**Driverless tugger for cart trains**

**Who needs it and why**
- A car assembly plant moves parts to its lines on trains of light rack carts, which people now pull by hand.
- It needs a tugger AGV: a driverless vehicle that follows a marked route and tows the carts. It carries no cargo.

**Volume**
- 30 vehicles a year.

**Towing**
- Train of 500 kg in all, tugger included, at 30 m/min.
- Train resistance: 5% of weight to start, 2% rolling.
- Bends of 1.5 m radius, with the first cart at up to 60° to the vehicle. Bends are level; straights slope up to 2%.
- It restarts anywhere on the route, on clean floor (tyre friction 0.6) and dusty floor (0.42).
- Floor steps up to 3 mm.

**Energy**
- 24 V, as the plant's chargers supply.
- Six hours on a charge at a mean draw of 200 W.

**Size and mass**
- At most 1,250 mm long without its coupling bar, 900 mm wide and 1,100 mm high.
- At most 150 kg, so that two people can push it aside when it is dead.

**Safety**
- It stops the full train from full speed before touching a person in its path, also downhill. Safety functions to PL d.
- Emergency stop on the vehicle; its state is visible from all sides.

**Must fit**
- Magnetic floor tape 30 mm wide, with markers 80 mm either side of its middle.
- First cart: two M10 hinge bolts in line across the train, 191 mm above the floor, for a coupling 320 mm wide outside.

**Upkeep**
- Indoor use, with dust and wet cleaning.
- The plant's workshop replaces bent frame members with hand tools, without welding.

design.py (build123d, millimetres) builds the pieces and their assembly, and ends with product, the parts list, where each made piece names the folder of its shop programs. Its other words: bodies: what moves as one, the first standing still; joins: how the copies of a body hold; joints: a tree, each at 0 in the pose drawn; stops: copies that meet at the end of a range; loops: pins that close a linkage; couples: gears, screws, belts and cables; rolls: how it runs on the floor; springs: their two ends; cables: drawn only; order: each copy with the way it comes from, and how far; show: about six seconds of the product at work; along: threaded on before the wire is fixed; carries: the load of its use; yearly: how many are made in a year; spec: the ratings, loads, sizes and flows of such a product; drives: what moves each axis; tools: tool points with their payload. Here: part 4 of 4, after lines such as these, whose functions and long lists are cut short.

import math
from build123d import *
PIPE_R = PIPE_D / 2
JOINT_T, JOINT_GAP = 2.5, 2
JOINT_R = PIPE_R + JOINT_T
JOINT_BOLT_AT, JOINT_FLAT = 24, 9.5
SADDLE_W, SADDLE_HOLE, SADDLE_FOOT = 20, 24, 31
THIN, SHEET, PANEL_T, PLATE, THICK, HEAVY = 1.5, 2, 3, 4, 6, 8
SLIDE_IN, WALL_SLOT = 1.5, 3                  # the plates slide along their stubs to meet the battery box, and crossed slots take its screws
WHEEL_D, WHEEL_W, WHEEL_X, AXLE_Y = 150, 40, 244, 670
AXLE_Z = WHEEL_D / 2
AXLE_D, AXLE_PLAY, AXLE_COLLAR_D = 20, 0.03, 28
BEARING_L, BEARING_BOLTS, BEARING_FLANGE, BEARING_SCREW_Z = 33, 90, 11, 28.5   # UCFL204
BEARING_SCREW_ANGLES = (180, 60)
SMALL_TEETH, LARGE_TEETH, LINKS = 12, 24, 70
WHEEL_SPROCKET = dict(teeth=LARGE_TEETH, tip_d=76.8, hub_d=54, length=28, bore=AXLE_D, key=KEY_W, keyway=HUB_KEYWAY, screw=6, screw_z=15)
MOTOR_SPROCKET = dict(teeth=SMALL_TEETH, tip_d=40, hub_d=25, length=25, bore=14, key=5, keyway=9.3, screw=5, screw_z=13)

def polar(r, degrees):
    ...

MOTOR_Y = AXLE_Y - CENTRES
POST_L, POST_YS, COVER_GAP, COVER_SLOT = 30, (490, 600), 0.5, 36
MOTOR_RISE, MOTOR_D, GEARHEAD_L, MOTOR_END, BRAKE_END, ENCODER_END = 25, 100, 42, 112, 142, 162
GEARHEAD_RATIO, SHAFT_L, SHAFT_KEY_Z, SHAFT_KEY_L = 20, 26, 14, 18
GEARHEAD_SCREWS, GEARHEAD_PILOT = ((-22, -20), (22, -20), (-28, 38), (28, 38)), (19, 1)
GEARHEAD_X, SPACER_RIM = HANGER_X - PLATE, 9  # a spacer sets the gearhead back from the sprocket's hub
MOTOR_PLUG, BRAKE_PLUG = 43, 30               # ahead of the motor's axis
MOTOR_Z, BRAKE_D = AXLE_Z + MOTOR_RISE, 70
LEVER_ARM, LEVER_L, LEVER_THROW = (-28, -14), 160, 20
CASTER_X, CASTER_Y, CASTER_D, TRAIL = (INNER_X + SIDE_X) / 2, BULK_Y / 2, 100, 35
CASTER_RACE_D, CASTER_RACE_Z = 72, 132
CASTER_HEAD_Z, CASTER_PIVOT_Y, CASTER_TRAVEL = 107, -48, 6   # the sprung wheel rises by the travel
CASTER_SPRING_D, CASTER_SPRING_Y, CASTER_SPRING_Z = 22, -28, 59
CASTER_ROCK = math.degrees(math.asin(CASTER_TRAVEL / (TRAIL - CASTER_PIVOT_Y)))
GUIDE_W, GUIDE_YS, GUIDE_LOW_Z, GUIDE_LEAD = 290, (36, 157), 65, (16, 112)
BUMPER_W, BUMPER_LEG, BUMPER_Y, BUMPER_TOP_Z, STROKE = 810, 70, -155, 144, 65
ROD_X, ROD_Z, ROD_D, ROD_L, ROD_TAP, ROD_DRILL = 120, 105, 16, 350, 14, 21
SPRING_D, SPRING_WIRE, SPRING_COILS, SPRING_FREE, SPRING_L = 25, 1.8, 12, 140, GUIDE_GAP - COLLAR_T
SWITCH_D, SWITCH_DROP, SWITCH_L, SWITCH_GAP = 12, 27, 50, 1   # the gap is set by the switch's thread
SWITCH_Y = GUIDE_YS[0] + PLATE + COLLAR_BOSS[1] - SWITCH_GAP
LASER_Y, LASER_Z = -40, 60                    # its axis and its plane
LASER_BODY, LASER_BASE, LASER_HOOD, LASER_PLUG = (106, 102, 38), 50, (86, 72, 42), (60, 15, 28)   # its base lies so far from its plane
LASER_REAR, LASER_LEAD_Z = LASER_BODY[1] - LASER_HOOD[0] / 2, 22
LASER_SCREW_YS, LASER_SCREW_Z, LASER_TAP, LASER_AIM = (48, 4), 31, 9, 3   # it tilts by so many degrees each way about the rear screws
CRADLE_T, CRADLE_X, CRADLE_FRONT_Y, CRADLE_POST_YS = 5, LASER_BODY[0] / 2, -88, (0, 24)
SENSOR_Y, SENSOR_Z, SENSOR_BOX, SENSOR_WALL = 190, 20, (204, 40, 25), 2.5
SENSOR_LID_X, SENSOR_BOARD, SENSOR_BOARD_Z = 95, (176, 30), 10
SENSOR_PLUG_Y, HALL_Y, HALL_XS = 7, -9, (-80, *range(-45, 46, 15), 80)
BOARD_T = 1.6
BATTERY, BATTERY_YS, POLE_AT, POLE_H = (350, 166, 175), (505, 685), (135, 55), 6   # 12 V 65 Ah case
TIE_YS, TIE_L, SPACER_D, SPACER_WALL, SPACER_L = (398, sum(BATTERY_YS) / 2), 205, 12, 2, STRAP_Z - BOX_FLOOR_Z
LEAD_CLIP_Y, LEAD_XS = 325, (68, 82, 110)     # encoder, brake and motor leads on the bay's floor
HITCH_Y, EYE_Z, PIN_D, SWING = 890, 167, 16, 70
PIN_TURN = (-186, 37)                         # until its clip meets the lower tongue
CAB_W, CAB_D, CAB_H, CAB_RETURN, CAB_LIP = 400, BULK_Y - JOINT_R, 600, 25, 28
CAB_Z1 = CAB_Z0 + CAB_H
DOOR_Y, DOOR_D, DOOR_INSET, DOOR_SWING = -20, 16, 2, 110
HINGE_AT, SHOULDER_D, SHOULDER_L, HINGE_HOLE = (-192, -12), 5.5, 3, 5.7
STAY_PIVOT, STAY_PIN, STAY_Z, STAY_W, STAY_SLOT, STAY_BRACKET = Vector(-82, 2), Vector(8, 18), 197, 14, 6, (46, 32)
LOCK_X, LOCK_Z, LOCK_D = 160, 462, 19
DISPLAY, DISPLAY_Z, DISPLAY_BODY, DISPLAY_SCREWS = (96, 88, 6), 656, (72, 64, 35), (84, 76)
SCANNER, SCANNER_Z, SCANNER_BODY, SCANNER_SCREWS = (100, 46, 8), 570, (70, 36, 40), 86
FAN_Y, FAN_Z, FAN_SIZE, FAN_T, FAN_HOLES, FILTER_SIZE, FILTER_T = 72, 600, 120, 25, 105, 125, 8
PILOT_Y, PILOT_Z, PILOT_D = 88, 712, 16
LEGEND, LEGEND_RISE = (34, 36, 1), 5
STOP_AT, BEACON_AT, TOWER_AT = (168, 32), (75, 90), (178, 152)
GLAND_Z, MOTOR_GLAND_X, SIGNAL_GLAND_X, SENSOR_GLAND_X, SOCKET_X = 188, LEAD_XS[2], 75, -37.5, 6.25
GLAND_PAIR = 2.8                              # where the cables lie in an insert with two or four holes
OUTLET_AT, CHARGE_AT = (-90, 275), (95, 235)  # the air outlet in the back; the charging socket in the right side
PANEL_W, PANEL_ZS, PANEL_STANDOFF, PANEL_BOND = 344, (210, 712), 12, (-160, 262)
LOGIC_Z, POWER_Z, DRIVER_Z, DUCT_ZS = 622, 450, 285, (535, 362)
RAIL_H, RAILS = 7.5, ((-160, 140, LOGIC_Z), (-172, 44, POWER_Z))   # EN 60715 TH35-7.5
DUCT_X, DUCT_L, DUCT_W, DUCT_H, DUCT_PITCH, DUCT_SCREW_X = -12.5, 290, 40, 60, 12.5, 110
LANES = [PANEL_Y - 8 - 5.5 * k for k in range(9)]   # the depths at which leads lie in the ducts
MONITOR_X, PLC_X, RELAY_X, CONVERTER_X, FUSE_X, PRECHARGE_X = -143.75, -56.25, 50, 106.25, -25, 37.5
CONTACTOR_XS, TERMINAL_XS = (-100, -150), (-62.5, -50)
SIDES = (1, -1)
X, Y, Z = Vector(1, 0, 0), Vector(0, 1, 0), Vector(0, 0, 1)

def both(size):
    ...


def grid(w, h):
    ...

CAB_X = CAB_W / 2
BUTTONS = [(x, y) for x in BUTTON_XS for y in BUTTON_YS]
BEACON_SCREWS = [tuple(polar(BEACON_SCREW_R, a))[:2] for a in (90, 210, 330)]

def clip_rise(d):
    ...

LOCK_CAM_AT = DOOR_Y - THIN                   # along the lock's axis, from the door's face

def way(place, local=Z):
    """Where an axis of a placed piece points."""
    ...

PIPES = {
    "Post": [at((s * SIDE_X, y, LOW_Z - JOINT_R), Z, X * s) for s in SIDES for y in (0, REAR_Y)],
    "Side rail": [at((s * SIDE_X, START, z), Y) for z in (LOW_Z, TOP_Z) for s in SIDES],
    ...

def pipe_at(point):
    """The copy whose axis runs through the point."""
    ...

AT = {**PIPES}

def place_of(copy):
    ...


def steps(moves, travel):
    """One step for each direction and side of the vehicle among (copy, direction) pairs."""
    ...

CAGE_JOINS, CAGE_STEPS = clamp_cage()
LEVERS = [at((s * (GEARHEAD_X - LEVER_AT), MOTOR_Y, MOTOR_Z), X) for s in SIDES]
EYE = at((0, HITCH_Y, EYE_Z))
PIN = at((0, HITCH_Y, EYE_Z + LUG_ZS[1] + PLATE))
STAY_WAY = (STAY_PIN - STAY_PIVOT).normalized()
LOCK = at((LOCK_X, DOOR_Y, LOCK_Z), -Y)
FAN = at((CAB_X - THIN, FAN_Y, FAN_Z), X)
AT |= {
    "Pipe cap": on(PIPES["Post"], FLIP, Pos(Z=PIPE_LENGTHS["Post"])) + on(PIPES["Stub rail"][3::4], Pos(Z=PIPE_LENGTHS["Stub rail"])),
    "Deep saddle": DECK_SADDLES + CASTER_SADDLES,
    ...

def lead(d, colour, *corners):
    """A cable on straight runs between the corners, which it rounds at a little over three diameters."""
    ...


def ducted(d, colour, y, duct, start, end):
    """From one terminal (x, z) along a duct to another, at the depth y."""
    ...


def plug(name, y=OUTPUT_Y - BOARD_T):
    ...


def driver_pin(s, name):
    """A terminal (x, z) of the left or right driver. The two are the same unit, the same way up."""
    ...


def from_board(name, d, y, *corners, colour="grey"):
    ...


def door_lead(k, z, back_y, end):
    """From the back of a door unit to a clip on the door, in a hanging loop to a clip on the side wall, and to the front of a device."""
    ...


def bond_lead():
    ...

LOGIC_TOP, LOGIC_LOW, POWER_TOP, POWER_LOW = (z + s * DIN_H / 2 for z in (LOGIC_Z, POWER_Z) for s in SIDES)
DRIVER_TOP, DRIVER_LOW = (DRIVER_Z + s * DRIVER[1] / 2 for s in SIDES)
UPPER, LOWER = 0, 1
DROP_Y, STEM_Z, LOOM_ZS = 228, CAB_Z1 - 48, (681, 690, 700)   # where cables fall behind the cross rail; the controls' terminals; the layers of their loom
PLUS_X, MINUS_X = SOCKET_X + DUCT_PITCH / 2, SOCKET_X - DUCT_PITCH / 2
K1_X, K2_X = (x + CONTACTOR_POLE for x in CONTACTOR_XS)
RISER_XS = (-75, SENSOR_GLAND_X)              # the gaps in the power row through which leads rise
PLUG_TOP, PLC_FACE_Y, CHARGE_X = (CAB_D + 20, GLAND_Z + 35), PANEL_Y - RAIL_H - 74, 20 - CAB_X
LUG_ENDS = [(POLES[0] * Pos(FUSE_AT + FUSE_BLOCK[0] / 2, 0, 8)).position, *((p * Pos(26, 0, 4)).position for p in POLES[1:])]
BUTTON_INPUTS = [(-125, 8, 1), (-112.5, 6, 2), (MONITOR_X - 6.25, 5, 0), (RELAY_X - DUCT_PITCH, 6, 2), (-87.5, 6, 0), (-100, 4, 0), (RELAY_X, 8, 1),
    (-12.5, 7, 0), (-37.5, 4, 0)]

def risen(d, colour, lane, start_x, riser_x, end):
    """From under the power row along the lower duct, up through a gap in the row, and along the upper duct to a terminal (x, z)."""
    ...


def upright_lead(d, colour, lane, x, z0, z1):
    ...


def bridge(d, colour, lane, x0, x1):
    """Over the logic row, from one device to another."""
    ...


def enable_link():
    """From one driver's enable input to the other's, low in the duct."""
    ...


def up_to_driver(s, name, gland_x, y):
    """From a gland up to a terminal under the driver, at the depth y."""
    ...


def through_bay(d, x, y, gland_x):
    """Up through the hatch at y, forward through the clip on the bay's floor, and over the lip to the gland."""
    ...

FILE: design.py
def drive_leads(s):
    """Motor to driver, encoder and lever switch to driver, brake to the output board. Each unplugs at the motor."""
    (signal_x, brake_x, power_x), lane = (s * x for x in LEAD_XS), LANES[7]
    signal, brake, name = s * (SIGNAL_GLAND_X - GLAND_PAIR), s * (SIGNAL_GLAND_X + GLAND_PAIR), "left" if s > 0 else "right"
    out = plug(name, lane)
    if s > 0:
        to_board = (brake, lane, GLAND_Z), (SIGNAL_GLAND_X, lane, DUCT_ZS[LOWER]), (out[0], lane, DUCT_ZS[LOWER])
    else:
        to_board = (brake, 100, GLAND_Z), (out[0], 100, GLAND_Z), (out[0], 100, DRIVER_LOW), (out[0], lane, DRIVER_Z)
    return [
        lead(8, "black", (s * (GEARHEAD_X - MOTOR_END - 12), MOTOR_Y - MOTOR_PLUG, MOTOR_Z), *through_bay(8, power_x, MOTOR_Y - MOTOR_PLUG, power_x),
            *up_to_driver(s, "motor", power_x, 146)),
        lead(4.5, "grey", (s * (GEARHEAD_X - ENCODER_END - 8), MOTOR_Y, MOTOR_Z), (signal_x, MOTOR_Y, MOTOR_Z),
            *through_bay(4.5, signal_x, MOTOR_Y - MOTOR_PLUG, signal), *up_to_driver(s, "encoder", signal, 157)),
        lead(4.5, "yellow", (s * (GEARHEAD_X - BRAKE_END - 8), MOTOR_Y - BRAKE_PLUG, MOTOR_Z), *through_bay(4.5, brake_x, MOTOR_Y - BRAKE_PLUG, brake), *to_board, out,
            plug(name)),
    ]


def sensor_lead(d, u, v, lane, *outside, relay_x=None):
    """Through the hole (u, v) of the sensor gland and up to the PLC, or along the upper duct to the safety relay."""
    x, y, z = SENSOR_GLAND_X + u * GLAND_PAIR, LANES[lane], GLAND_Z + v * GLAND_PAIR
    end = [(SENSOR_GLAND_X, y, DUCT_ZS[UPPER]), (relay_x, y, DUCT_ZS[UPPER]), (relay_x, y, LOGIC_LOW)] if relay_x else [(SENSOR_GLAND_X, y, LOGIC_LOW)]
    return lead(d, "black", *outside, (x, outside[-1][1], z), (x, y, z), (SENSOR_GLAND_X, y, DRIVER_TOP), *end)


def bumper_lead(s, lane, relay_x):
    """Back through the clip on the cradle, the front wall's arch and a grommet in the rear wall."""
    x, low, tail, (hole_x, hole_z) = s * ROD_X, ROD_Z - SWITCH_DROP, SWITCH_Y - SWITCH_L, GUIDE_LEAD
    clip_x = s * (CRADLE_X + CRADLE_T + clip_rise(4))
    return sensor_lead(4, s, -s, lane, (x, tail, low), (x, tail - 16, low), (clip_x, tail - 16, low), (clip_x, 60, low), (s * hole_x, 130, hole_z),
        (s * hole_x, 180, hole_z), (SENSOR_GLAND_X + s * GLAND_PAIR, DROP_Y - 6 * s, hole_z + 8 * s), relay_x=relay_x)


def control_lead(start, x, lane, layer):
    """A sheathed cable with the feed and the return of each contact."""
    end = (x, LANES[lane])
    high, low = (LOOM_ZS[layer],) * 2 if math.dist(start, end) > 26 else (LOOM_ZS[2] + 5, LOOM_ZS[0] - 5)
    return lead(4, "grey", (*start, STEM_Z), (*start, high), (*end, low), (*end, LOGIC_TOP))


# Rails and what they feed
#   BAT    24 V, 32 A: two batteries in series, 40 A fuse on the plus pole, plug and socket, 32 A breaker (isolator); 6 mm2.
#          The charging socket lies on the batteries' side of the breaker; its pilot contact keeps the PLC from driving.
#          Both poles are off the frame; a lead bonds the door to the mounting plate.
#   MOTOR  24 V, 2 x 11 A, 2 x 20 A peak: BAT through two contactors in series to both drivers; 4 mm2. Nothing bridges either contactor.
#          They close 0.5 s after the precharge: from the battery monitor through a contact of the safety relay and 22 ohm to the drivers' plus,
#          1.1 A at most. Their 4400 uF are then charged to 99%. That contact opens whenever the contactors are dropped.
#          Each driver feeds its motor (8 mm cable), and its encoder and brake lever's switch (5 V, 4.5 mm cable).
#   LOGIC  24 V, 3 A: BAT (4 mm2) through the 5 A fuse, the battery monitor and the isolated converter to PLC, safety relay and output board.
#          The safety relay feeds the scanner and the bumper switches.
#          The rear right selector switches the monitor on. It gives the PLC the state of charge, which the display shows; the PLC parks the
#          vehicle at 20%, and the monitor cuts LOGIC off at 21.6 V.
#          The PLC feeds and reads the display, the obstacle sensor, the guide board (RS-485) and six controls, and commands both drivers.
#   BRAKE  24 V, 2 x 0.4 A: LOGIC through the safety relay's contacts; the output board switches each brake. It also switches beacon, tower, pilot lamp and fan.
#          The yellow leads of the brakes and of the relay's contacts have plugs of their own kinds, which fit no other socket.
# Stops
#   Obstacle: in the door sensor's far field (2.5 m), or the scanner's warning field (1.5 m), the PLC slows to 12 m/min; in the door sensor's near field (0.8 m)
#   it ramps to rest at 0.4 m/s2, with the wheels rolling. Safety doesn't rest on this.
#   Scanner: its protective field reaches 600 ahead of the bumper at every speed. From the drives' 0.589 m/s, 500 kg run 88 in the 0.15 s of scanner, relay
#   and brakes, and 233 more at a friction of 0.42: 321 in all, and 403 down a slope of 2%. The field is 1300 wide, for the bumper's swing of 210 while it
#   stops in a bend of 1.5 m radius. The floor lies 3.6 degrees under its far corners, and the casters' travel takes 0.6.
#   Stop button: the relay has the drivers ramp down at 0.7 m/s2, and drops both contactors and BRAKE after 1 s.
#   Scanner and bumper: the relay drops contactors, BRAKE and the drivers' enable at once.
#   The stop button, the scanner and each bumper switch have a pair of inputs of their own. The relay watches the contactors' mirror contacts (in the coils'
#   cables) and tells the PLC its state and the scanner's warning. After the scanner it comes on again when the field has been clear for 2 s. After button or
#   bumper it stays off until the yellow button resets it, and the vehicle then waits for the green one.
#   While the front black button is held, the relay passes bumper and scanner by, and the joystick drives in reverse only, at a creep.
CABLES = [
    lead(6, "red", LUG_ENDS[2], LUG_ENDS[2] + X * 35, LUG_ENDS[3] + X * 35, LUG_ENDS[3]),
    lead(6, "red", LUG_ENDS[0], LUG_ENDS[0] - Y * 100, (PLUS_X, 260, 300), (PLUS_X, PLUG_TOP[0], 300), (PLUS_X, *PLUG_TOP)),
    lead(6, "black", LUG_ENDS[1], LUG_ENDS[1] - X * 50, (LUG_ENDS[1].X - 50, 370, LUG_ENDS[1].Z), (MINUS_X, 275, 300), (MINUS_X, PLUG_TOP[0], 300),
        (MINUS_X, *PLUG_TOP)),
    *[lead(5, colour, (x, CAB_D - 20, GLAND_Z), (x, LANES[5], GLAND_Z), (x, LANES[5], POWER_LOW)) for x, colour in ((PLUS_X, "red"), (MINUS_X, "black"))],
    *[lead(d, colour, (CHARGE_X, CHARGE_AT[0], CHARGE_AT[1] + rise), (x, CHARGE_AT[0], CHARGE_AT[1] + rise), (x, CHARGE_AT[0], DRIVER_Z - 15),
        (x, LANES[7], DRIVER_TOP - 15), (x, LANES[7], top))
        for d, colour, rise, x, top in ((5, "red", -6, PLUS_X, POWER_LOW), (5, "black", 0, MINUS_X, POWER_LOW), (3, "grey", 6, RISER_XS[0], LOGIC_LOW))],
    ducted(5, "red", LANES[3], UPPER, (PLUS_X, POWER_TOP), (K1_X, POWER_TOP)),
    ducted(5, "black", LANES[4], UPPER, (MINUS_X, POWER_TOP), (TERMINAL_XS[1], POWER_TOP)),
    risen(5, "red", 5, K1_X, RISER_XS[0], (K2_X, POWER_TOP)),
    bridge(3, "red", 0, MONITOR_X + 6.25, PRECHARGE_X), upright_lead(3, "red", 2, PRECHARGE_X, LOGIC_LOW, POWER_TOP),
    ducted(3, "red", LANES[4], LOWER, (PRECHARGE_X, POWER_LOW), driver_pin(1, "plus")),
    ducted(4.2, "red", LANES[1], LOWER, (K2_X, POWER_LOW), driver_pin(-1, "plus")),
    lead(4.2, "black", *[(x, LANES[2], z) for x, z in ((TERMINAL_XS[0], POWER_LOW), driver_pin(-1, "minus"))]),
    ducted(4.2, "red", LANES[0], LOWER, (K2_X, POWER_LOW), driver_pin(1, "plus")),
    ducted(4.2, "black", LANES[1], LOWER, (TERMINAL_XS[1], POWER_LOW), driver_pin(1, "minus")),
    ducted(4.2, "red", LANES[2], UPPER, (PLUS_X, POWER_TOP), (FUSE_X, POWER_TOP)),
    risen(3, "red", 4, FUSE_X, RISER_XS[0], (MONITOR_X + 6.25, LOGIC_LOW)),
    ducted(3, "black", LANES[6], UPPER, (TERMINAL_XS[0], POWER_TOP), (MONITOR_X - 6.25, LOGIC_LOW)),
    bridge(5, "grey", 1, MONITOR_X + 6.25, 100), bridge(4, "grey", 2, MONITOR_X - 6.25, -112.5), bridge(4, "grey", 2, RELAY_X, 12.5),
    ducted(4, "grey", LANES[4], UPPER, (125, LOGIC_LOW), (12.5, LOGIC_LOW)),
    ducted(4, "grey", LANES[3], UPPER, (100, LOGIC_LOW), (RELAY_X + DUCT_PITCH, LOGIC_LOW)),
    *[ducted(4, "blue", LANES[k], UPPER, (RELAY_X - DUCT_PITCH, LOGIC_LOW), (x + DUCT_PITCH, POWER_TOP)) for k, x in enumerate(CONTACTOR_XS)],
    lead(4, "blue", *[(x, LANES[3], z) for x, z in ((RELAY_X, LOGIC_LOW), driver_pin(1, "enable"))]),
    enable_link(),
    *[ducted(4, "grey", LANES[2], LOWER, (x, LOGIC_LOW), driver_pin(-s, "plc")) for x, s in zip(RISER_XS, SIDES)],
    *[from_board(name, 4, LANES[6], (plug(name)[0], LANES[6], LOGIC_LOW), colour=colour) for name, colour in (("supply", "grey"), ("stop", "yellow"))],
    from_board("plc", 5, LANES[8], (plug("plc")[0], LANES[8], DUCT_ZS[UPPER]), (0, LANES[8], DUCT_ZS[UPPER]), (0, LANES[8], LOGIC_LOW)),
    from_board("tower", 4, 138, (148, 138, 500), (148, 138, 680), (*TOWER_AT, 720), (*TOWER_AT, CAB_Z1 - 20)),
    from_board("beacon", 4, 120, (plug("beacon")[0], 120, 715), (*BEACON_AT, 715), (*BEACON_AT, CAB_Z1 + 3)),
    from_board("pilot", 3.5, 110, (plug("pilot")[0], 110, 640), (150, PILOT_Y, 680), (150, PILOT_Y, PILOT_Z), (CAB_X + LEGEND[2] - 32, PILOT_Y, PILOT_Z)),
    from_board("fan", 3.5, 95, (186, 95, 470), (186, 95, FAN_Z - FAN_SIZE / 2)),
    *drive_leads(1), *drive_leads(-1),
    bumper_lead(1, 6, RELAY_X), bumper_lead(-1, 7, RELAY_X + DUCT_PITCH),
    sensor_lead(5, -1, -1, 8, (0, SENSOR_Y + SENSOR_PLUG_Y, SENSOR_Z + SENSOR_BOARD_Z + BOARD_T), (0, SENSOR_Y + SENSOR_PLUG_Y, 66),
        (SENSOR_GLAND_X - GLAND_PAIR, DROP_Y - 6, 85)),
    sensor_lead(5, 1, 1, 5, (0, LASER_Y + LASER_REAR + LASER_PLUG[1], LASER_Z + LASER_LEAD_Z), (0, 70, LASER_Z + LASER_LEAD_Z), (0, 120, GUIDE_LEAD[1]),
        (0, 180, GUIDE_LEAD[1]), (SENSOR_GLAND_X + GLAND_PAIR, DROP_Y + 6, GUIDE_LEAD[1]), relay_x=RELAY_X - DUCT_PITCH),
    *[control_lead(start, *end) for start, end in zip(BUTTONS, BUTTON_INPUTS)],
    control_lead(STOP_AT, RELAY_X + DUCT_PITCH, 8, 1),
    door_lead(0, DISPLAY_Z, DOOR_Y + DISPLAY_BODY[2], (-112.5, PLC_FACE_Y, LOGIC_Z)),
    door_lead(1, SCANNER_Z, DOOR_Y + SCANNER_BODY[2], (0, PLC_FACE_Y, LOGIC_Z - 10)),
    bond_lead(),
]


# ---------------------------------------------------------------- product
def names(name, *numbers):
    return [f"{name}-{k}" for k in numbers or range(1, len(AT[name]) + 1)]


def every(*kinds):
    return [copy for kind in kinds for copy in names(kind)]


def of_side(k, *kinds):
    """The copies of the left (k = 1) or right (k = 2) side."""
    return [copy for kind in kinds for half in [len(AT[kind]) // 2] for copy in names(kind)[(k - 1) * half:k * half]]


def put(copies, direction=None, travel=30):
    copies = [copies] if isinstance(copies, str) else copies
    return {"put": copies} | ({"from": list(direction), "travel": travel} if direction else {})


def moved(copies, *path):
    return {"put": [copies] if isinstance(copies, str) else copies, "path": [list(move) for move in path]}


def fit(copies, travel=30, local=Z):
    """Each copy comes in along an axis of its own."""
    return steps([(copy, way(place_of(copy), local)) for copy in copies], travel)


def made(name, material, finish, **more):
    return {name: {"folder": name.lower().replace(" ", "_"), "material": material, "finish": finish} | more}


def bought(title, finish, material, pieces, **more):
    """pieces: the grams of each part of the unit."""
    return {name: {"bought": title, "finish": finish, "material": material} | ({"grams": grams} if grams else {}) | more for name, grams in pieces.items()}


def thread(d, pitch, start, end, male=False):
    return {"male": male, "d": d, "pitch": pitch, "from": list(start), "to": list(end)}


def upright_threads(d, pitch, spots, z0, z1):
    return [thread(d, pitch, (u, v, z0), (u, v, z1)) for u, v in spots]


def nut_threads(*seats):
    return [thread(6, 1, along * JOINT_BOLT_AT + across * (JOINT_FLAT - JOINT_T), along * JOINT_BOLT_AT + across * (JOINT_FLAT + 6)) for along, across in seats]


def stem(d=22, pitch=1.5):
    return [thread(d, pitch, (0, 0, 0), (0, 0, -14), True)]


def bore_thread(d, pitch=1.5):
    return upright_threads(d, pitch, [(0, 0)], 0, 5)


STEEL, S355, DC01, ALUMINIUM = "mild steel S235", "structural steel S355", "steel DC01", "aluminium 5052-H32"
C45, SHAFT_STEEL, FREE_CUTTING = "steel C45", "hardened shaft steel", "free-cutting steel 11SMnPb30"
IVORY, BLACK, CREAM, YELLOW, ZINC, BLUED = "#ddd5c0 paint", "#17171a paint", "#b9b6a8 paint", "#a8891c paint", "zinc steel", "blackened steel"
DARK, PALE = "#1b1b20 plastic", "#c9c6b6 plastic"
GEARMOTOR = "brushless motor 24 V 200 W 3000 rpm with 20:1 offset gearbox, 1 N m spring brake with latching hand release, and 1000-line encoder"
WHEEL = "drive wheel 150 x 40, 300 kg, urethane cast and bonded on an iron centre, bore 20 with keyway"
CASTER, BEARING = "spring-loaded swivel castor 100 x 32, 150 high, urethane, 120 kg, preload 260 N", "flange bearing unit UCFL204, sealed"
TOWER_UNIT, BEACON_UNIT = "LED signal tower 50 mm on an 80 mm pole, 24 V 3 W", "rotating beacon with buzzer, 24 V 8 W"
LOCK_UNIT, FAN_UNIT = "wing-handle cam lock", "fan 120 x 25 with brushless motor, 24 V 3 W"
DISPLAY_UNIT, SCANNER_UNIT, FILTER_UNIT = "touch display 3.5 inch, 24 V 3 W", "infrared obstacle sensor, 3 m, slow and stop fields, 24 V 2 W", "fan filter guard 120"
LASER_UNIT = "safety laser scanner, type 3, PL d, 275 degrees, protective field to 3 m, warning field, 70 ms, two self-testing outputs, 24 V 4 W"
BUTTON_UNIT = "push button 22 mm, 24 V 2 A, "
# Set screws, tie rods, and screws that end in tapped metal or a clinch nut take medium threadlocker; joins has no word for it
STANDARD = {
    "Joint bolt": "ISO4762 M6x25", "Deck screw": "ISO7380 M6x12", "Saddle screw": "ISO7380 M6x10",
    "Wheel set screw": "ISO4026 M6x16", "Motor set screw": "ISO4026 M5x6", "Bearing set screw": "ISO4026 M6x6",
    "Bearing washer": "ISO7089 M10", "Bearing bolt": "ISO4017 M10x30", "Bearing nut": "ISO10511 M10",
    "Gearhead washer": "ISO7089 M6", "Gearhead screw": "ISO4017 M6x20",
    "Guard screw": "ISO7380 M6x12", "Guard nut": "CLINCH M6", "Cover post": f"STANDOFF M5x{POST_L}", "Cover screw": "ISO7380 M5x8",
    "Caster screw": "ISO7380 M8x25", "Caster nut": "ISO10511 M8",
    "Bushing screw": "ISO4762 M4x10", "Bumper screw": "ISO7380 M8x20", "Collar set screw": "ISO4026 M6x10",
    "Scanner washer": "ISO7089 M5", "Scanner screw": "ISO4017 M5x12", "Cradle washer": "ISO7089 M6", "Cradle screw": "ISO4762 M6x12",
    "Guide board screw": "TAPPING 2.9x9.5", "Lid screw": "TAPPING 2.9x9.5", "Bracket washer": "ISO7089 M4", "Bracket screw": "ISO7380 M4x8",
    "Box wall screw": "ISO7380 M6x16", "Box floor screw": "ISO7380 M6x16", "Box nut": "ISO10511 M6", "Box clinch nut": "CLINCH M6",
    "Tie rod": f"ROD M6x{TIE_L}", "Wing washer": "DIN137 M6", "Wing nut": "DIN315 M6", "Pole washer": "DIN137 M8", "Pole bolt": "ISO4017 M8x12",
    "Clevis washer": "ISO7089 M8", "Clevis screw": "ISO4762 M8x16",
    "Cabinet screw": "ISO4762 M6x16", "Floor nut": "CLINCH M6", "Back nut": "CLINCH M6", "Cam screw": "ISO7380 M5x10", "Bond screw": "ISO7380 M4x6",
    "Door unit screw": "ISO7380 M3x6", "Fan screw": "ISO7380 M4x40", "Fan nut": "ISO10511 M4", "Outlet screw": "ISO7380 M4x10", "Outlet nut": "CLINCH M4",
    "Hood screw": "ISO7380 M4x8", "Hood nut": "CLINCH M4",
    "Beacon screw": "ISO7380 M4x10", "Plate screw": "ISO4762 M6x10",
    "Panel screw": "ISO7380 M4x8", "Panel nut": "CLINCH M4", "Board standoff": "STANDOFF M3x10", "Output board screw": "ISO7380 M3x6",
}
PIECES = {name: {"bought": size} for name, size in STANDARD.items()}

for entry in [
    *[made(name, STEEL, IVORY) for name in PIPES],
    *[made(name, STEEL, BLACK) for name in ("Drive plate left", "Drive plate right", "Cheek", "Motor hanger", "Cheek rib", "Hanger rib", "Caster plate",
        "Base bar", "Guide wall", "Low sensor plate", "Hitch plate", "Clevis back", "Stop pin")],
    made("Clevis lug", S355, BLACK), made("Drawbar eye", S355, ZINC), made("Drawbar arm", STEEL, ZINC), made("Drawbar crossbar", STEEL, ZINC),
    made("Chain guard left", STEEL, BLACK), made("Chain guard right", STEEL, BLACK), made("Battery box", DC01, BLACK),
    *[made(name, DC01, CREAM) for name in ("Cabinet shell", "Cabinet floor", "Cabinet top", "Door")],
    made("Axle", C45, BLUED), made("Axle spacer", STEEL, ZINC),
    made("Hinge lug", S355, CREAM), made("Door rib", STEEL, CREAM), made("Stay bracket", STEEL, CREAM), made("Door stay", DC01, ZINC),
    made("Bumper", ALUMINIUM, YELLOW), made("Bumper pad", ALUMINIUM, YELLOW), made("Chain cover", ALUMINIUM, BLACK),
    made("Motor spacer", ALUMINIUM, "aluminium"), made("Caster packer", ALUMINIUM, "aluminium"),
    made("Battery strap", DC01, ZINC), made("Battery stop", DC01, ZINC), made("Strap spacer", STEEL, ZINC),
    made("Bumper rod", SHAFT_STEEL, "steel"), made("Rod collar", FREE_CUTTING, BLUED), made("Bumper spring", "spring steel", BLUED),
    made("Hitch pin", C45, ZINC), made("Sensor bracket", ALUMINIUM, "aluminium"), made("Sensor housing", "PETG", DARK),
    made("Filter hood", ALUMINIUM, CREAM), made("Mounting plate", ALUMINIUM, "aluminium"), made("Guide board", "FR4", "green"), made("Output board", "FR4", "green"),
    bought("pipe joint clamp, tee, bolt half", BLACK, "steel", {"Tee bolt half": None}),
    bought("pipe joint clamp, tee, nut half", BLACK, "steel", {"Tee nut half": None}, threads=nut_threads((X, -Y))),
    bought("pipe joint clamp, cross, bolt half", BLACK, "steel", {"Cross bolt half": None}),
    bought("pipe joint clamp, cross, nut half", BLACK, "steel", {"Cross nut half": None}, threads=nut_threads((X, -Y), (-X, -Y))),
    bought("pipe joint clamp, corner, outer half", BLACK, "steel", {"Corner bolt half": None}),
    bought("pipe joint clamp, corner, inner half", BLACK, "steel", {"Corner nut half": None}, threads=nut_threads((X, Y), (Y, X))),
    bought("ribbed pipe plug 28", DARK, "LDPE", {"Pipe cap": None}, flexible=True),
    bought("pipe saddle clip 28", BLACK, "steel", {"Saddle": None}),
    bought("pipe saddle clip 28, deep", BLACK, "steel", {"Back saddle": None}),
    bought("pipe saddle clip 28, deep, with captive nuts", BLACK, "steel", {"Deep saddle": None},
        threads=upright_threads(6, 1, [(0, s * SADDLE_HOLE) for s in SIDES], 0, -JOINT_T - 5)),
    bought("parallel key DIN 6885 A 6x6x50", "steel", "steel", {"Axle key": None}),
    bought("parallel key DIN 6885 A 5x5x18", "steel", "steel", {"Motor key": None}),
    bought(BEARING, "#55595c paint", "cast iron", {"Bearing housing": 340}),
    bought(BEARING, "steel", "steel", {"Bearing ring": 110},
        threads=[thread(6, 1, polar(AXLE_D / 2, a) + Z * BEARING_SCREW_Z, polar(15, a) + Z * BEARING_SCREW_Z) for a in BEARING_SCREW_ANGLES]),
    bought(WHEEL, "#8e1f1a paint", "cast iron", {"Wheel hub": None}), bought(WHEEL, "#a8281f plastic", "TPU", {"Tyre": None}),
    *[bought(f"sprocket 06B-1, {size['teeth']} hardened teeth, bore {size['bore']} with keyway", BLUED, "steel", {name: None},
        threads=[thread(size["screw"], pitch, (-size["bore"] / 2, 0, size["screw_z"]), (-size["hub_d"] / 2, 0, size["screw_z"]))])
        for name, size, pitch in (("Wheel sprocket", WHEEL_SPROCKET, 1), ("Motor sprocket", MOTOR_SPROCKET, 0.8))],
    bought(f"roller chain 06B-1, {LINKS} links", BLUED, "steel", {"Chain": 275}),
    bought(GEARMOTOR, "#4a4d52 paint", "aluminium", {"Gearhead case": 1100}, threads=upright_threads(6, 1, GEARHEAD_SCREWS, 0, -14)),
    bought(GEARMOTOR, "steel", "steel", {"Gearhead output": 240, "Motor rotor": 620}),
    bought(GEARMOTOR, "copper", "copper", {"Motor stator": 950}),
    bought(GEARMOTOR, BLACK, "aluminium", {"Motor housing": 520, "Encoder": 70}),
    bought(GEARMOTOR, ZINC, "steel", {"Brake": 560, "Brake lever": 90}),
    bought(CASTER, ZINC, "steel", {"Caster top": 460, "Caster fork": 480, "Caster arm": 180}),
    bought(CASTER, "#b08a20 plastic", "rubber", {"Caster spring": 20}),
    bought(CASTER, "#6f6d64 plastic", "TPU", {"Caster wheel": 240}),
    bought("flanged linear ball bushing 16 x 28 x 37, self-aligning", "steel", "steel", {"Linear bushing": 111}),
    bought("inductive safety switch M12, range 2 mm, two self-testing outputs, PL d, 24 V 0.1 A", "chrome", "brass", {"Bumper switch": 30},
        threads=[thread(SWITCH_D, 1, (0, 0, 0), (0, 0, SWITCH_L - 6), True)]),
    bought(LASER_UNIT, "#55595c paint", "aluminium", {"Safety scanner": 590},
        threads=[thread(5, 0.8, (s * CRADLE_X, y, LASER_SCREW_Z), (s * (CRADLE_X - LASER_TAP), y, LASER_SCREW_Z)) for s in SIDES for y in LASER_SCREW_YS]),
    bought(LASER_UNIT, "#1f1718 plastic", "PC", {"Scanner hood": 80}),
    bought("two-part polyurethane potting compound, 60 Shore A", "black rubber", "rubber", {"Sensor potting": None}),
    bought("blind self-clinching standoff M6 x 12", CREAM, "steel", {"Plate standoff": None}, threads=upright_threads(6, 1, [(0, 0)], PANEL_STANDOFF, THIN)),
    bought("sensor lock nut M12 x 1", "chrome", "brass", {"Switch nut": None}, threads=upright_threads(SWITCH_D, 1, [(0, 0)], 0, 4)),
    *[bought(f"cable grommet 10, for sheet {t}", "black rubber", "rubber", {name: None}) for name, t in
        (("Grommet", PANEL_T), ("Wall grommet", PLATE), ("Scanner grommet", PLATE), ("Beacon grommet", THIN))],
    bought("blind grommet 10, for sheet 1.5", "black rubber", "rubber", {"Blind grommet": None}),
    bought("self-adhesive cable clip", PALE, "PA6", {"Cable clip": None}), bought("self-adhesive cable clip 8", PALE, "PA6", {"Motor lead clip": None}),
    bought("self-adhesive cable clip 4", PALE, "PA6", {"Switch lead clip": None}),
    bought("self-adhesive foam pad 40 x 60 x 10", "black rubber", "foam", {"Strap pad": 3}),
    bought("sealed lead-acid traction battery 12 V 65 Ah at the 5 h rate", DARK, "ABS", {"Battery": 21000},
        threads=upright_threads(8, 1.25, [(s * POLE_AT[0], POLE_AT[1]) for s in SIDES], BATTERY[2] + POLE_H, BATTERY[2] + POLE_H - 16)),
    bought("battery terminal fuse block with cap, 58 V 40 A", "#b02018 plastic", "PBT", {"Main fuse": 70}),
    bought("cable lug 6 mm2 M8", "tin", "copper", {"Cable lug": None}), bought("cable lug 1.5 mm2 M4", "tin", "copper", {"Bond lug": None}),
    bought("battery terminal boot", "black rubber", "rubber", {"Pole boot": None}),
    bought("plain bush 18 x 22 x 12", "bronze", "bronze", {"Eye bush": None}),
    bought("R-clip 3 mm, DIN 11024", ZINC, "spring steel", {"Spring clip": None}, flexible=True),
    *[bought(f"shoulder screw DIN 923 M4 x 3, as {name.lower()}", ZINC, "steel", {name: None}, threads=[thread(4, 0.7, (0, 0, 0), (0, 0, -5), True)])
        for name in ("Hinge screw", "Stay pivot", "Stay pin")],
    bought("hollow sponge door seal 14 x 25, self-adhesive", "black rubber", "foam", {"Door seal": 110}),
    bought("lock cam 33 x 4 with ramp", ZINC, "steel", {"Lock cam": None}),
    bought("large washer 5.3 x 15 x 1.2, ISO 7093", ZINC, "steel", {"Cam washer": None}),
    bought(LOCK_UNIT, BLACK, "zinc", {"Lock body": None}, threads=[thread(LOCK_D, 1, (0, 0, 0), (0, 0, LOCK_CAM_AT + 2), True)]),
    bought(LOCK_UNIT, BLACK, "zinc", {"Lock handle": None}, threads=upright_threads(5, 0.8, [(0, 0)], LOCK_CAM_AT - PLATE + 0.2, LOCK_CAM_AT + 8)),
    bought("lock nut M19 x 1", ZINC, "steel", {"Lock nut": None}, threads=bore_thread(LOCK_D, 1)),
    bought(DISPLAY_UNIT, "#26262e plastic", "ABS", {"Display": 200}, threads=upright_threads(3, 0.5, grid(*DISPLAY_SCREWS), 0, 5)),
    bought(DISPLAY_UNIT, "#1d2033 plastic", "glass", {"Display glass": 10}),
    bought(SCANNER_UNIT, "#2c2c2c plastic", "ABS", {"Obstacle sensor": 180}, threads=upright_threads(3, 0.5, [(u, 0) for u in both(SCANNER_SCREWS)], 0, 5)),
    bought(SCANNER_UNIT, "#1f1718 plastic", "acrylic", {"Sensor window": 3}),
    bought(FAN_UNIT, DARK, "PBT", {"Fan frame": 110}),
    bought(FAN_UNIT, DARK, "PBT", {"Fan impeller": 50}),
    bought(FILTER_UNIT, DARK, "ABS", {"Fan filter": 40}),
    bought(FILTER_UNIT, "#101012 plastic", "foam", {"Filter mat": 2}),
    *[bought(BUTTON_UNIT + name.lower(), f"{colour} plastic", "PA6", {f"{name} button": 45}, threads=stem()) for name,
        colour in (("Red", "#b3201a"), ("Green", "#1f8a3c"), ("Yellow", "#d8b21c"), ("Black", "#1b1b20"))],
    bought("selector switch 22 mm, 24 V 2 A", DARK, "PA6", {"Selector": 50}, threads=stem()),
    bought("joystick switch 22 mm, four ways, 24 V 2 A", DARK, "PA6", {"Joystick": 90}, threads=stem()),
    bought("emergency stop button 22 mm, 2 NC, 24 V 2 A", "#c41e1a plastic", "PA6", {"Stop button": 70}, threads=stem()),
    bought("LED pilot lamp 16 mm, 24 V 0.4 W", "#ff4a30 plastic", "PC", {"Pilot lamp": 12}, threads=stem(PILOT_D, 1)),
    bought("legend plate 34 x 36 for a 16 mm lamp", "#9a9890 plastic", "ABS", {"Legend plate": None}),
    bought("ring nut M16 x 1", DARK, "PA6", {"Lamp nut": None}, threads=bore_thread(PILOT_D, 1)),
    bought("ring nut M22 x 1.5", DARK, "PA6", {"Ring nut": None}, threads=bore_thread(22)),
    bought(BEACON_UNIT, PALE, "ABS", {"Beacon base": 330}, threads=upright_threads(4, 0.7, BEACON_SCREWS, 0, 10)),
    bought(BEACON_UNIT, "#e8231c plastic", "PC", {"Beacon dome": 75}),
    bought(TOWER_UNIT, PALE, "ABS", {"Tower body": 235}, threads=stem()), bought(TOWER_UNIT, PALE, "ABS", {"Tower cap": 8}),
    *[bought(TOWER_UNIT, f"{colour} plastic", "PC", {f"{name} lens": 18}) for name, colour in (("Green", "#25c878"), ("Amber", "#e08a14"), ("Red", "#c8241e"))],
    *[bought(f"cable gland M20 x 1.5, insert with {bores}", DARK, "PA6", {f"{name} gland": None}, threads=[thread(20, 1.5, (0, 0, 0), (0, 0, -9), True)])
        for name, bores in (("Motor", "one hole"), ("Signal", "two holes"), ("Sensor", "four holes"))],
    bought("gland lock nut M20 x 1.5", DARK, "PA6", {"Gland nut": None}, threads=bore_thread(20)),
    bought("panel socket, two poles, keyed, 50 A", DARK, "PA6", {"Battery socket": 40}, threads=stem()),
    bought("angled plug, two poles, keyed and latched, 50 A", "#8c1c18 plastic", "PA6", {"Battery plug": 60}),
    bought("charging socket with cap, two poles and pilot contact, keyed, 25 A", DARK, "PA6", {"Charge socket": 45}, threads=stem()),
    *[bought(f"DIN rail TH35-7.5 x {x1 - x0}", ZINC, "steel", {name: None}) for name, (x0, x1, _) in zip(("Logic rail", "Power rail"), RAILS)],
    bought("slotted wiring duct 40 x 60", "#8a8d8f plastic", "PVC", {"Duct": None}),
    bought("wiring duct cover 40", "#8a8d8f plastic", "PVC", {"Duct cover": None}),
    bought("brushless motor driver 24 V, 15 A, 30 A peak, with ramp-stop and enable inputs", BLACK, "aluminium", {"Motor driver": 330}),
    bought("PLC 24 V 12 W, 28 inputs, 16 outputs, 2 analogue inputs, 2 analogue outputs, RS-485", "#3a3d44 plastic", "PC", {"PLC": 650}),
    bought("configurable safety relay, 6 two-channel inputs, monitored reset, contactor feedback, 4 timed outputs, 2 potential-free contacts, 24 V 3 W, 6 A", "#e0c020 plastic", "PC",
        {"Safety relay": 260}),
    bought("isolated DC converter 18-36 V to 24 V 100 W", "aluminium", "aluminium", {"Converter": 480}),
    bought("battery monitor with low-voltage cut-off, remote switch and 0-10 V charge signal, 24 V 10 A", "#3a3d44 plastic", "PC", {"Battery monitor": 110}),
    bought("DC contactor 50 A with mirror contact, coil 24 V 5 W", "#d8d8d4 plastic", "PA6", {"Contactor": 520}),
    bought("precharge resistor 22 ohm 25 W, for DIN rail", "aluminium", "aluminium", {"Precharge resistor": 50}),
    bought("fuse holder with 5 A fuse", "#d8d8d4 plastic", "PA6", {"Logic fuse": 60}),
    bought("DC circuit breaker, two poles, 32 A", "#d8d8d4 plastic", "PA6", {"Breaker": 240}),
    bought("terminal block 16 mm2, 76 A, bridged", "#3060a8 plastic", "PA6", {"Terminal": 35}),
]:
    PIECES |= entry
PIECES["Joint bolt"]["finish"] = BLUED

WELDMENTS = {1: "Drive plate left-1", 2: "Drive plate right-1"}
LOGIC_UNITS, POWER_UNITS = every("Battery monitor", "PLC", "Safety relay", "Converter"), every("Contactor", "Terminal", "Logic fuse", "Breaker", "Precharge resistor")
GUARDS = {1: "Chain guard left-1", 2: "Chain guard right-1"}
CLINCHED = {
    "Battery box-1": names("Box clinch nut"), "Cabinet floor-1": names("Floor nut"), "Cabinet shell-1": every("Back nut", "Outlet nut", "Hood nut", "Plate standoff"),
    "Mounting plate-1": every("Panel nut", "Board standoff"), **{guard: of_side(k, "Guard nut", "Cover post") for k, guard in GUARDS.items()},
}
JOINS = [
    *CAGE_JOINS,
    *[[cap, pipe_at((place_of(cap) * Pos(Z=-5)).position), "press"] for cap in names("Pipe cap")],
    # A saddle is 0.5 shallower than what it holds until its screws draw it out; it is drawn with no squeeze
    *[[saddle, pipe_at((place_of(saddle) * Pos(Z=-drop)).position), "clamp"]
        for kind, drop in (("Saddle", PIPE_R), ("Deep saddle", JOINT_R), ("Back saddle", JOINT_R)) for saddle in names(kind)],
    # MIG
    *[[plate, copy, "weld"] for k, plate in WELDMENTS.items() for copy in of_side(k, "Cheek", "Motor hanger", "Cheek rib", "Hanger rib")],
    *[[f"{a}-{k}", f"{b}-{k}", "weld"] for k in (1, 2) for a, b in (("Cheek", "Cheek rib"), ("Motor hanger", "Hanger rib"))],
    *[[bar, wall, "weld"] for bar in names("Base bar") for wall in names("Guide wall")],
    *[[lug, other, "weld"] for lug in names("Clevis lug") for other in every("Clevis back", "Stop pin")],
    *[[arm, other, "weld"] for arm in names("Drawbar arm") for other in ("Drawbar eye-1", "Drawbar crossbar-1")],
    # TIG
    *[["Cabinet shell-1", end, "weld"] for end in ("Cabinet floor-1", "Cabinet top-1")], ["Hinge lug-1", "Cabinet top-1", "weld"],
    *[[copy, "Cabinet floor-1", "weld"] for copy in ("Hinge lug-2", "Stay bracket-1")], ["Door rib-1", "Door-1", "weld"],
    *[[plate, "Bumper-1", "weld"] for plate in names("Bumper pad")],
    # Self-clinching nuts and standoffs hold by the sheet that flows into their grooves, not by interference
    *[[copy, sheet, "press"] for sheet, copies in CLINCHED.items() for copy in copies],
    ["Eye bush-1", "Drawbar eye-1", "press"], ["Spring clip-1", "Hitch pin-1", "clamp"],
    ["Battery plug-1", "Battery socket-1", "press"],   # it is pushed in by hand and kept by its latch
    *[[boot, f"Battery-{1 + k % 2}", "clamp"] for k, boot in enumerate(names("Pole boot"))],
    *[[unit, "Logic rail-1", "snap"] for unit in LOGIC_UNITS], *[[unit, "Power rail-1", "snap"] for unit in POWER_UNITS],
    *[[f"Duct cover-{k}", f"Duct-{k}", "snap"] for k in (1, 2)],
    ["Door seal-1", "Door-1", "glue"], *[[cushion, "Battery strap-1", "glue"] for cushion in names("Strap pad")],
    ["Sensor potting-1", "Sensor housing-1", "glue"], *[[clip, "Low sensor plate-1", "glue"] for clip in names("Switch lead clip")],
    *[[clip, ("Door-1", "Cabinet shell-1", "Battery box-1")[min(k // 2, 2)], "glue"] for k, clip in enumerate(every("Cable clip", "Motor lead clip"))],
]


def drive_weldment(k):
    return [{"group": f"drive plate {k}", "steps": [put(WELDMENTS[k]), put(of_side(k, "Cheek rib", "Hanger rib"), -Z, 80),
        put(of_side(k, "Cheek", "Motor hanger"), -Z, 210)]}, moved(f"@drive plate {k}", X * SIDES[k - 1] * SLIDE_IN, Z * 360)]


def drive_side(k):
    out = X * SIDES[k - 1]
    inner, outer = ([f"Bearing housing-{n}", f"Bearing ring-{n}"] for n in (2 * k - 1, 2 * k))
    return [
        {"group": f"guard {k}", "steps": [put(GUARDS[k]), put(of_side(k, "Cover post"), -out, 30), put(of_side(k, "Guard nut"), -out, 10)]},
        put(f"@guard {k}", -Z, 125), put(of_side(k, "Guard screw"), out, 15),
        {"group": f"axle {k}", "steps": [
            put(f"Axle-{k}"), put(f"Axle key-{k}", Y, 15), put(of_side(k, "Wheel hub", "Tyre"), out, 115), put(f"Wheel sprocket-{k}", out, 80),
            put(f"Wheel set screw-{k}", -Y, 60), put(f"Axle spacer-{k}", out, 50),
            put(inner, -out, 45), put(outer, out, 45), *fit(of_side(k, "Bearing set screw"), 20)]},
        put(f"@axle {k}", -Z, 125), put(of_side(k, "Bearing nut"), -Z, 50), *fit(of_side(k, "Bearing washer"), 10), *fit(of_side(k, "Bearing bolt"), 35),
        {"group": f"motor {k}", "steps": [
            put(of_side(k, "Gearhead case", "Gearhead output", "Motor housing", "Motor stator", "Motor rotor", "Brake", "Brake lever", "Encoder")),
            put(f"Motor spacer-{k}", out, 30)]},
        moved(f"@motor {k}", out * -26, Z * -270),
        put(of_side(k, "Gearhead washer"), out, 10), put(of_side(k, "Gearhead screw"), out, 20),
        moved(f"Motor key-{k}", Y * 4, out * 30), put(f"Motor sprocket-{k}", out, 30), put(f"Motor set screw-{k}", -Y, 20),
        put(f"Chain-{k}") | {"in_place": "opened"},
        moved(f"Chain cover-{k}", Y * -112, out * 100), put(of_side(k, "Cover screw"), out, 12),
    ]


def caster_side(k):
    nuts = of_side(k, "Caster nut")
    return [
        {"group": f"caster {k}", "steps": [put(f"Caster plate-{k}"), put(f"Caster packer-{k}", -Z, 40),
            put(of_side(k, "Caster top", "Caster fork", "Caster arm", "Caster spring", "Caster wheel"), -Z, 40),
            put(of_side(k, "Caster screw"), Z, 30),
            moved(nuts[:2], Z * -14, X * -70), moved(nuts[2:], Z * -14, X * 70)]},
        put(f"@caster {k}", -Z, 50),
    ]


CONTROL_KINDS = ("Red button", "Green button", "Yellow button", "Black button", "Selector", "Joystick", "Stop button")
ON_DOOR = every("Door", "Door rib", "Door seal", "Stay pivot", "Lock body", "Lock nut", "Display", "Display glass",
    "Door unit screw") + names("Cable clip", 1, 2) + ["Obstacle sensor-1", "Sensor window-1", "Bond lug-1", "Bond screw-1"]
ON_LOCK = every("Lock handle", "Lock cam", "Cam washer", "Cam screw")
ORDER = [
    put(names("Post")), *CAGE_STEPS[0], *CAGE_STEPS[1], *CAGE_STEPS[2],
    put("Hitch plate-1", Y, 20), *fit(names("Saddle", 7, 8, 9, 10), 30, -Z), *fit(names("Saddle screw")[8:16], 12),
    {"group": "box", "steps": [put("Battery box-1"), put(names("Box clinch nut"), -Z, 10), put(names("Cable clip")[4:] + names("Motor lead clip"), Z, 20)]},
    put("@box", Z, 240),
    *[put(names("Deep saddle")[4 * k - 4:4 * k], -Z, 35) for k in (1, 2)], *drive_weldment(1), *drive_weldment(2), *fit(names("Box wall screw"), 20),
    *fit(names("Box nut")[4:6], 12), *[moved(f"Box nut-{k}", X * 20 * s, Y * -60, Z * 200) for k, s in enumerate(SIDES, 1)], *fit(names("Box nut", 3, 4), 200),
    *fit(names("Deck screw")[:16], 15),
    put("Battery stop-1", Z, 50), *fit(names("Saddle", 5, 6), 35, -Z), *fit(names("Box floor screw"), 20), *fit(names("Box nut")[6:], 15),
    *CAGE_STEPS[3], *CAGE_STEPS[4], *CAGE_STEPS[5], *fit(names("Pipe cap"), 15),
    *drive_side(1), *drive_side(2),
    *caster_side(1), *caster_side(2), *fit(names("Deep saddle")[8:], 70, -Z), *fit(names("Deck screw")[16:], 15),
    {"group": "base", "steps": [put(names("Guide wall")), put(names("Base bar"), Z, 20), put(every("Wall grommet", "Scanner grommet"), -Y, 10)]},
    moved("@base", Z * 105, Y * -270),
    *fit(names("Saddle", 1, 2, 3, 4), 35, -Z), *fit(names("Saddle screw")[:8], 12),
    {"group": "clevis", "steps": [put("Clevis back-1"), put(names("Clevis lug"), Y, 20), put(names("Stop pin"), Z, 30)]}, put("@clevis", Y, 20),
    *fit(names("Clevis washer"), 10), *fit(names("Clevis screw"), 20),
    {"group": "drawbar", "steps": [put("Drawbar eye-1"), put(names("Drawbar arm"), -Z, 20), put("Drawbar crossbar-1", Z, 20), put("Eye bush-1", Z, 12)]},
    put("@drawbar", Y, 60), put("Hitch pin-1", Z, 60), put("Spring clip-1", X, 35),
    {"group": "scanner", "steps": [put("Low sensor plate-1"), put(every("Safety scanner", "Scanner hood"), Z, 100), *fit(names("Scanner washer"), 10),
        *fit(names("Scanner screw"), 15), *fit(names("Switch lead clip"), 15)]},
    put("@scanner", -Z, 110), *fit(names("Cradle washer"), 10), *fit(names("Cradle screw"), 15),
    *[step for k in (1, 2) for step in ({"group": f"collar {k}", "steps": [put(f"Rod collar-{k}"), put(f"Bumper spring-{k}", Y, 45)]},
        put(f"@collar {k}", -Z, 75))],
    put(names("Bumper rod"), -Y, 205), put(names("Bumper switch"), -Y, 10), put(names("Switch nut"), -Y, 50),
    # The bushings find their places on the rods before they are screwed down
    put(names("Linear bushing", 1, 3), -Y, 190), put(names("Linear bushing", 2, 4), Y, 45), put(names("Bushing screw")[:4] + names("Bushing screw")[8:12], -Y, 15),
    *[moved(copy, Y * 45, Z * -70) for copy in names("Bushing screw", 7, 8, 15, 16, 5, 6, 13, 14)], *fit(names("Collar set screw"), 30),
    {"group": "strip", "steps": [put("Bumper-1"), put(names("Bumper pad"), Y, 20)]}, put("@strip", -Y, 80), *fit(names("Bumper screw"), 20),
    {"group": "guide sensor", "steps": [put("Sensor housing-1"), put("Guide board-1", Z, 20), put(names("Guide board screw"), Z, 20),
        put("Sensor potting-1") | {"in_place": "poured"}, put("Sensor bracket-1", Z, 20), put(names("Lid screw"), Z, 15), put("Grommet-1", Z, 10)]},
    put("@guide sensor", -Z, 60), *fit(names("Bracket washer"), 10), *fit(names("Bracket screw"), 12),
    {"group": "panel", "steps": [
        put("Mounting plate-1"), put(every("Board standoff", "Panel nut"), Y, 12), put(every("Logic rail", "Power rail", "Duct", "Motor driver"), -Y, 20),
        put(names("Panel screw"), -Y, 70), put("Bond lug-2", -Y, 10), put("Bond screw-2", -Y, 10),
        put("Output board-1", -Y, 60), put(names("Output board screw"), -Y, 60), *[put(unit, -Y, 60) for unit in LOGIC_UNITS + POWER_UNITS],
        put(names("Duct cover"), -Y, 30)]},
    {"group": "door", "steps": [
        put("Door-1"), put("Door rib-1", Y, 25), put("Door seal-1", Y, 35), put(names("Cable clip", 1, 2), Y, 25),
        put("Bond lug-1", Z, 10), put("Bond screw-1", Z, 10), put("Door stay-1", Z, 10), put("Stay pivot-1", Z, 15),
        put(every("Display", "Display glass"), -Y, 45), put(["Obstacle sensor-1", "Sensor window-1"], -Y, 45), *fit(names("Door unit screw"), 45),
        put(every("Lock body", "Lock handle"), -Y, 30), put("Lock nut-1", Y, 30), put("Lock cam-1", Y, 15),
        put("Cam washer-1", Y, 10), put("Cam screw-1", Y, 15)]},
    {"group": "cabinet", "steps": [
        put("Cabinet shell-1"), put("Cabinet floor-1", -Z, 35), put("Cabinet top-1", Z, 35), put(names("Hinge lug"), -Y, 20),
        put("Stay bracket-1", Z, 40), put(names("Floor nut"), Z, 10), put(every("Back nut", "Outlet nut"), -Y, 10), *fit(names("Hood nut"), 10), put(names("Plate standoff"), Y, 15),
        put(names("Cable clip", 3, 4), X, 30), put(["Fan filter-2", "Filter mat-2"], Y, 15), put(names("Outlet screw"), Y, 15),
        put("Beacon grommet-1", Z, 10), put(names("Blind grommet"), Y, 10),
        *fit(every("Motor gland", "Signal gland", "Sensor gland", "Battery socket", "Charge socket", *CONTROL_KINDS), 55),
        put(every("Beacon base", "Beacon dome"), Z, 20), put(every("Tower body", "Green lens", "Amber lens", "Red lens", "Tower cap"), Z, 25),
        moved(names("Gland nut") + names("Ring nut", 12), Y * -30, Z * 50, Y * -170), moved(names("Ring nut")[:9] + names("Beacon screw"), Z * -60, Y * -170),
        moved(names("Ring nut", 10, 11), Z * -60, X * -60, Y * -190), moved("Ring nut-13", X * 60, Y * -130),
        put("@panel", -Y, 180), *fit(names("Plate screw"), 15), put("Legend plate-1", X, 10), put("Pilot lamp-1", X, 40), moved("Lamp nut-1", X * -70, Y * -120),
        moved(every("Fan frame", "Fan impeller"), X * -30, Y * -140), put(["Fan filter-1", "Filter mat-1"], X, 15), *fit(names("Fan screw"), 45),
        put(names("Fan nut"), -X, 12), *fit(names("Filter hood"), 55), *fit(names("Hood screw"), 15),
        moved("@door", X * -22, Y * -80),
        moved("Stay pin-1", Z * 30, Y * -60) | {"aside": {copy: [0, -100, 0] for copy in ON_DOOR + ON_LOCK}}, *fit(names("Hinge screw"), 10)]},
    put("@cabinet", -Y, 230), *fit(names("Cabinet screw"), 20), *fit(names("Back saddle"), 35, -Z), *fit(names("Saddle screw")[16:], 12),
    put(names("Battery"), Z, 240), put(names("Tie rod"), Z, 210), put(names("Strap spacer"), Z, 210),
    {"group": "strap", "steps": [put("Battery strap-1"), put(names("Strap pad"), -Z, 30)]}, put("@strap", Z, 90),
    put(names("Wing washer"), Z, 30), put(names("Wing nut"), Z, 30),
    put(every("Main fuse", "Cable lug"), Z, 40), put(names("Pole washer"), Z, 40), put(names("Pole bolt"), Z, 40), put(names("Pole boot"), Z, 40),
    moved("Battery plug-1", Y * 45, Z * 230),
]

BODIES = {"frame": []}
JOINTS, COUPLES, DRIVES, ENDS, SPRINGS = [], [], [], [], []
RATIO = GEARHEAD_RATIO * LARGE_TEETH / SMALL_TEETH
MOTOR_NM, MOTOR_RPM, EFFICIENCY = 0.637, 3000, 0.83


def hinge(name, parent, point, axis, **more):
    return {"name": name, "type": "hinge", "on": parent, "moves": name, "at": list(point), "axis": list(axis)} | more


for k, (side, s) in enumerate(zip(("left", "right"), SIDES), 1):
    BODIES |= {
        f"{side} wheel": of_side(k, "Axle", "Axle key", "Axle spacer", "Wheel hub", "Tyre", "Wheel sprocket", "Wheel set screw", "Bearing ring", "Bearing set screw"),
        f"{side} gearhead": of_side(k, "Gearhead output", "Motor key", "Motor sprocket", "Motor set screw"),
        f"{side} rotor": of_side(k, "Motor rotor"), f"{side} brake lever": of_side(k, "Brake lever"),
        f"{side} caster swivel": of_side(k, "Caster fork", "Caster spring"), f"{side} caster arm": of_side(k, "Caster arm"),
        f"{side} caster wheel": of_side(k, "Caster wheel"),
    }
    JOINTS += [
        hinge(f"{side} wheel", "frame", (s * WHEEL_X, AXLE_Y, AXLE_Z), X), hinge(f"{side} gearhead", "frame", (s * GEARHEAD_X, MOTOR_Y, AXLE_Z), X),
        hinge(f"{side} rotor", "frame", (s * (GEARHEAD_X - 77), MOTOR_Y, MOTOR_Z), X), hinge(f"{side} caster swivel", "frame", (s * CASTER_X, CASTER_Y, CASTER_RACE_Z - PLATE / 2), Z),
        hinge(f"{side} caster arm", f"{side} caster swivel", (s * CASTER_X, CASTER_Y + CASTER_PIVOT_Y, CASTER_D / 2), X, range=[0, CASTER_ROCK]),
        hinge(f"{side} caster wheel", f"{side} caster arm", (s * CASTER_X, CASTER_Y + TRAIL, CASTER_D / 2), X),
        hinge(f"{side} brake lever", "frame", LEVERS[k - 1].position, X, range=[0, LEVER_THROW], holds_by=of_side(k, "Brake lever", "Brake")),
    ]
    ENDS += [{"joint": f"{side} {joint}", "at": end, "between": of_side(k, *pair)} for joint, ends, pair in (
        ("caster arm", (0, CASTER_ROCK), ("Caster arm", "Caster fork")), ("brake lever", (0, LEVER_THROW), ("Brake lever", "Brake"))) for end in ends]
    SPRINGS += [
        {"copy": f"Bumper spring-{k}", "from": ["bumper", [s * ROD_X, GUIDE_YS[1] - SPRING_L, ROD_Z]], "to": ["frame", [s * ROD_X, GUIDE_YS[1], ROD_Z]]},
        {"copy": f"Caster spring-{k}", "from": [f"{side} caster arm", [s * CASTER_X, CASTER_Y + CASTER_SPRING_Y, CASTER_SPRING_Z]],
            "to": [f"{side} caster swivel", [s * CASTER_X, CASTER_Y + CASTER_SPRING_Y, CASTER_HEAD_Z]]},
    ]
    COUPLES += [
        {"follows": f"{side} gearhead", "drive": f"{side} wheel", "between": [f"Motor sprocket-{k}", f"Wheel sprocket-{k}"], "belt": f"Chain-{k}"},
        {"follows": f"{side} rotor", "drive": f"{side} gearhead", "ratio": GEARHEAD_RATIO, "between": [f"Motor rotor-{k}", f"Gearhead output-{k}"],
            "unit": True},
    ]
    DRIVES.append({"joint": f"{side} wheel", "by": [f"Motor stator-{k}", f"Motor rotor-{k}"], "rated": round(MOTOR_NM * RATIO * EFFICIENCY),
        "peak": round(1.8 * MOTOR_NM * RATIO * EFFICIENCY), "speed": 6 * MOTOR_RPM / RATIO, "brake": True})
BODIES |= {
    "bumper": every("Bumper", "Bumper pad", "Bumper rod", "Bumper screw", "Rod collar", "Collar set screw"),
    "hitch pin": every("Hitch pin", "Spring clip"), "drawbar": every("Drawbar eye", "Eye bush", "Drawbar arm", "Drawbar crossbar"),
    "door": ON_DOOR, "stay": every("Door stay"), "lock": ON_LOCK, "fan": every("Fan impeller"),
}
JOINTS += [
    {"name": "bumper", "type": "slide", "on": "frame", "moves": "bumper", "at": [0, GUIDE_YS[0], ROD_Z], "axis": [0, 1, 0], "range": [0, STROKE]},
    hinge("hitch pin", "frame", PIN.position, Z, range=list(PIN_TURN)),   # with its clip pulled it also lifts out, to uncouple
    hinge("drawbar", "frame", EYE.position, Z, range=[-SWING, SWING], slack=True),   # the eye is loose on the pin, and also pitches 10 degrees
    hinge("door", "frame", (*HINGE_AT, LOCK_Z), -Z, range=[0, DOOR_SWING], after={"lock": 90}, holds_by=["Lock cam-1", "Cabinet shell-1"]),
    hinge("stay", "door", STAY_PIVOT + Z * (STAY_Z + SHEET / 2), Z),
    hinge("lock", "door", LOCK.position, -Y, range=[0, 90], holds_by=["Lock cam-1", "Cabinet shell-1"]),
    hinge("fan", "frame", FAN.position, X),
]
DRIVES.append({"joint": "fan", "by": ["Fan frame-1", "Fan impeller-1"], "rated": 0.008, "peak": 0.012, "speed": 12000, "brake": False})

product = {
    "name": "Tube-frame tugger AGV",
    "yearly": 30,
    "pieces": PIECES, "bodies": BODIES, "joins": JOINS, "joints": JOINTS, "couples": COUPLES, "drives": DRIVES, "order": ORDER, "cables": CABLES,
    "stops": [
        {"joint": "bumper", "at": 0, "between": ["Rod collar-1", "Guide wall-1"]},
        {"joint": "bumper", "at": STROKE, "between": ["Rod collar-1", "Guide wall-2"]},
        {"joint": "drawbar", "at": -SWING, "between": ["Drawbar eye-1", "Stop pin-1"]},
        {"joint": "drawbar", "at": SWING, "between": ["Drawbar eye-1", "Stop pin-2"]},
        {"joint": "door", "at": DOOR_SWING, "between": ["Door stay-1", "Stay pin-1"]},
        *[{"joint": "hitch pin", "at": end, "between": ["Spring clip-1", "Clevis lug-1"]} for end in PIN_TURN], *ENDS,
    ],
    "loops": [{"between": ["stay", "frame"], "type": "slot", "at": list(STAY_PIN + Z * (STAY_Z + SHEET / 2)), "axis": [0, 0, 1], "along": list(STAY_WAY)}],
    "springs": SPRINGS,
    "rolls": {"along": [0, -1, 0], "wheels": [["left wheel", "Tyre-1"], ["right wheel", "Tyre-2"], ["left caster wheel", "Caster wheel-1"],
        ["right caster wheel", "Caster wheel-2"]]},
    # It carries no cargo: 10 kg is allowed for a tongue that rests on the hitch. 345 N starts 500 kg in all, and 100 N keeps it rolling.
    # The motors give 560 N; the tyres grip to 545 N at a friction of 0.6, and to 355 N at 0.42 on a dusty floor.
    # In a bend the outer tyre bears more, so the PLC starts from rest at 0.05 m/s2 in place of 0.2, until the carts roll. That takes 270 N,
    # and a friction of 0.34 straight ahead, 0.41 with the drawbar at 20 degrees and 0.47 at 45; tighter bends than 20 degrees need a clean floor.
    "tools": [{"on": "Hitch pin-1", "at": list(EYE.position), "payload_kg": 10}],
    "carries": [{"on": ["Drawbar crossbar-1"], "newtons": 345, "way": [0, 1, 0]}],
    "show": [
        {"light": True, "move": {"roll": 600, "fan": 2000}, "seconds": 1.8},
        {"move": {"roll": 950, "fan": 3500, "left caster swivel": 35, "right caster swivel": 27, "drawbar": -45}, "seconds": 1.3},
        {"move": {"roll": 1300, "fan": 5000, "left caster swivel": -27, "right caster swivel": -35, "drawbar": 45}, "seconds": 1.3},
        {"move": {"roll": 1500, "fan": 6000, "left caster swivel": 0, "right caster swivel": 0, "drawbar": 0}, "seconds": 0.9},
        {"move": {"roll": 1550, "fan": 6500, "bumper": 50}, "seconds": 0.5}, {"move": {"roll": 1500, "fan": 7200, "bumper": 0}, "seconds": 0.6},
    ],
    # The watts are its mean draw while towing: 85 to roll, 70 for logic and brakes, the rest for starts. Six hours take 50 of the batteries' 65 Ah.
    "spec": {"grams": 129000, "volts": 24, "watts": 200, "run_hours": 6},
}
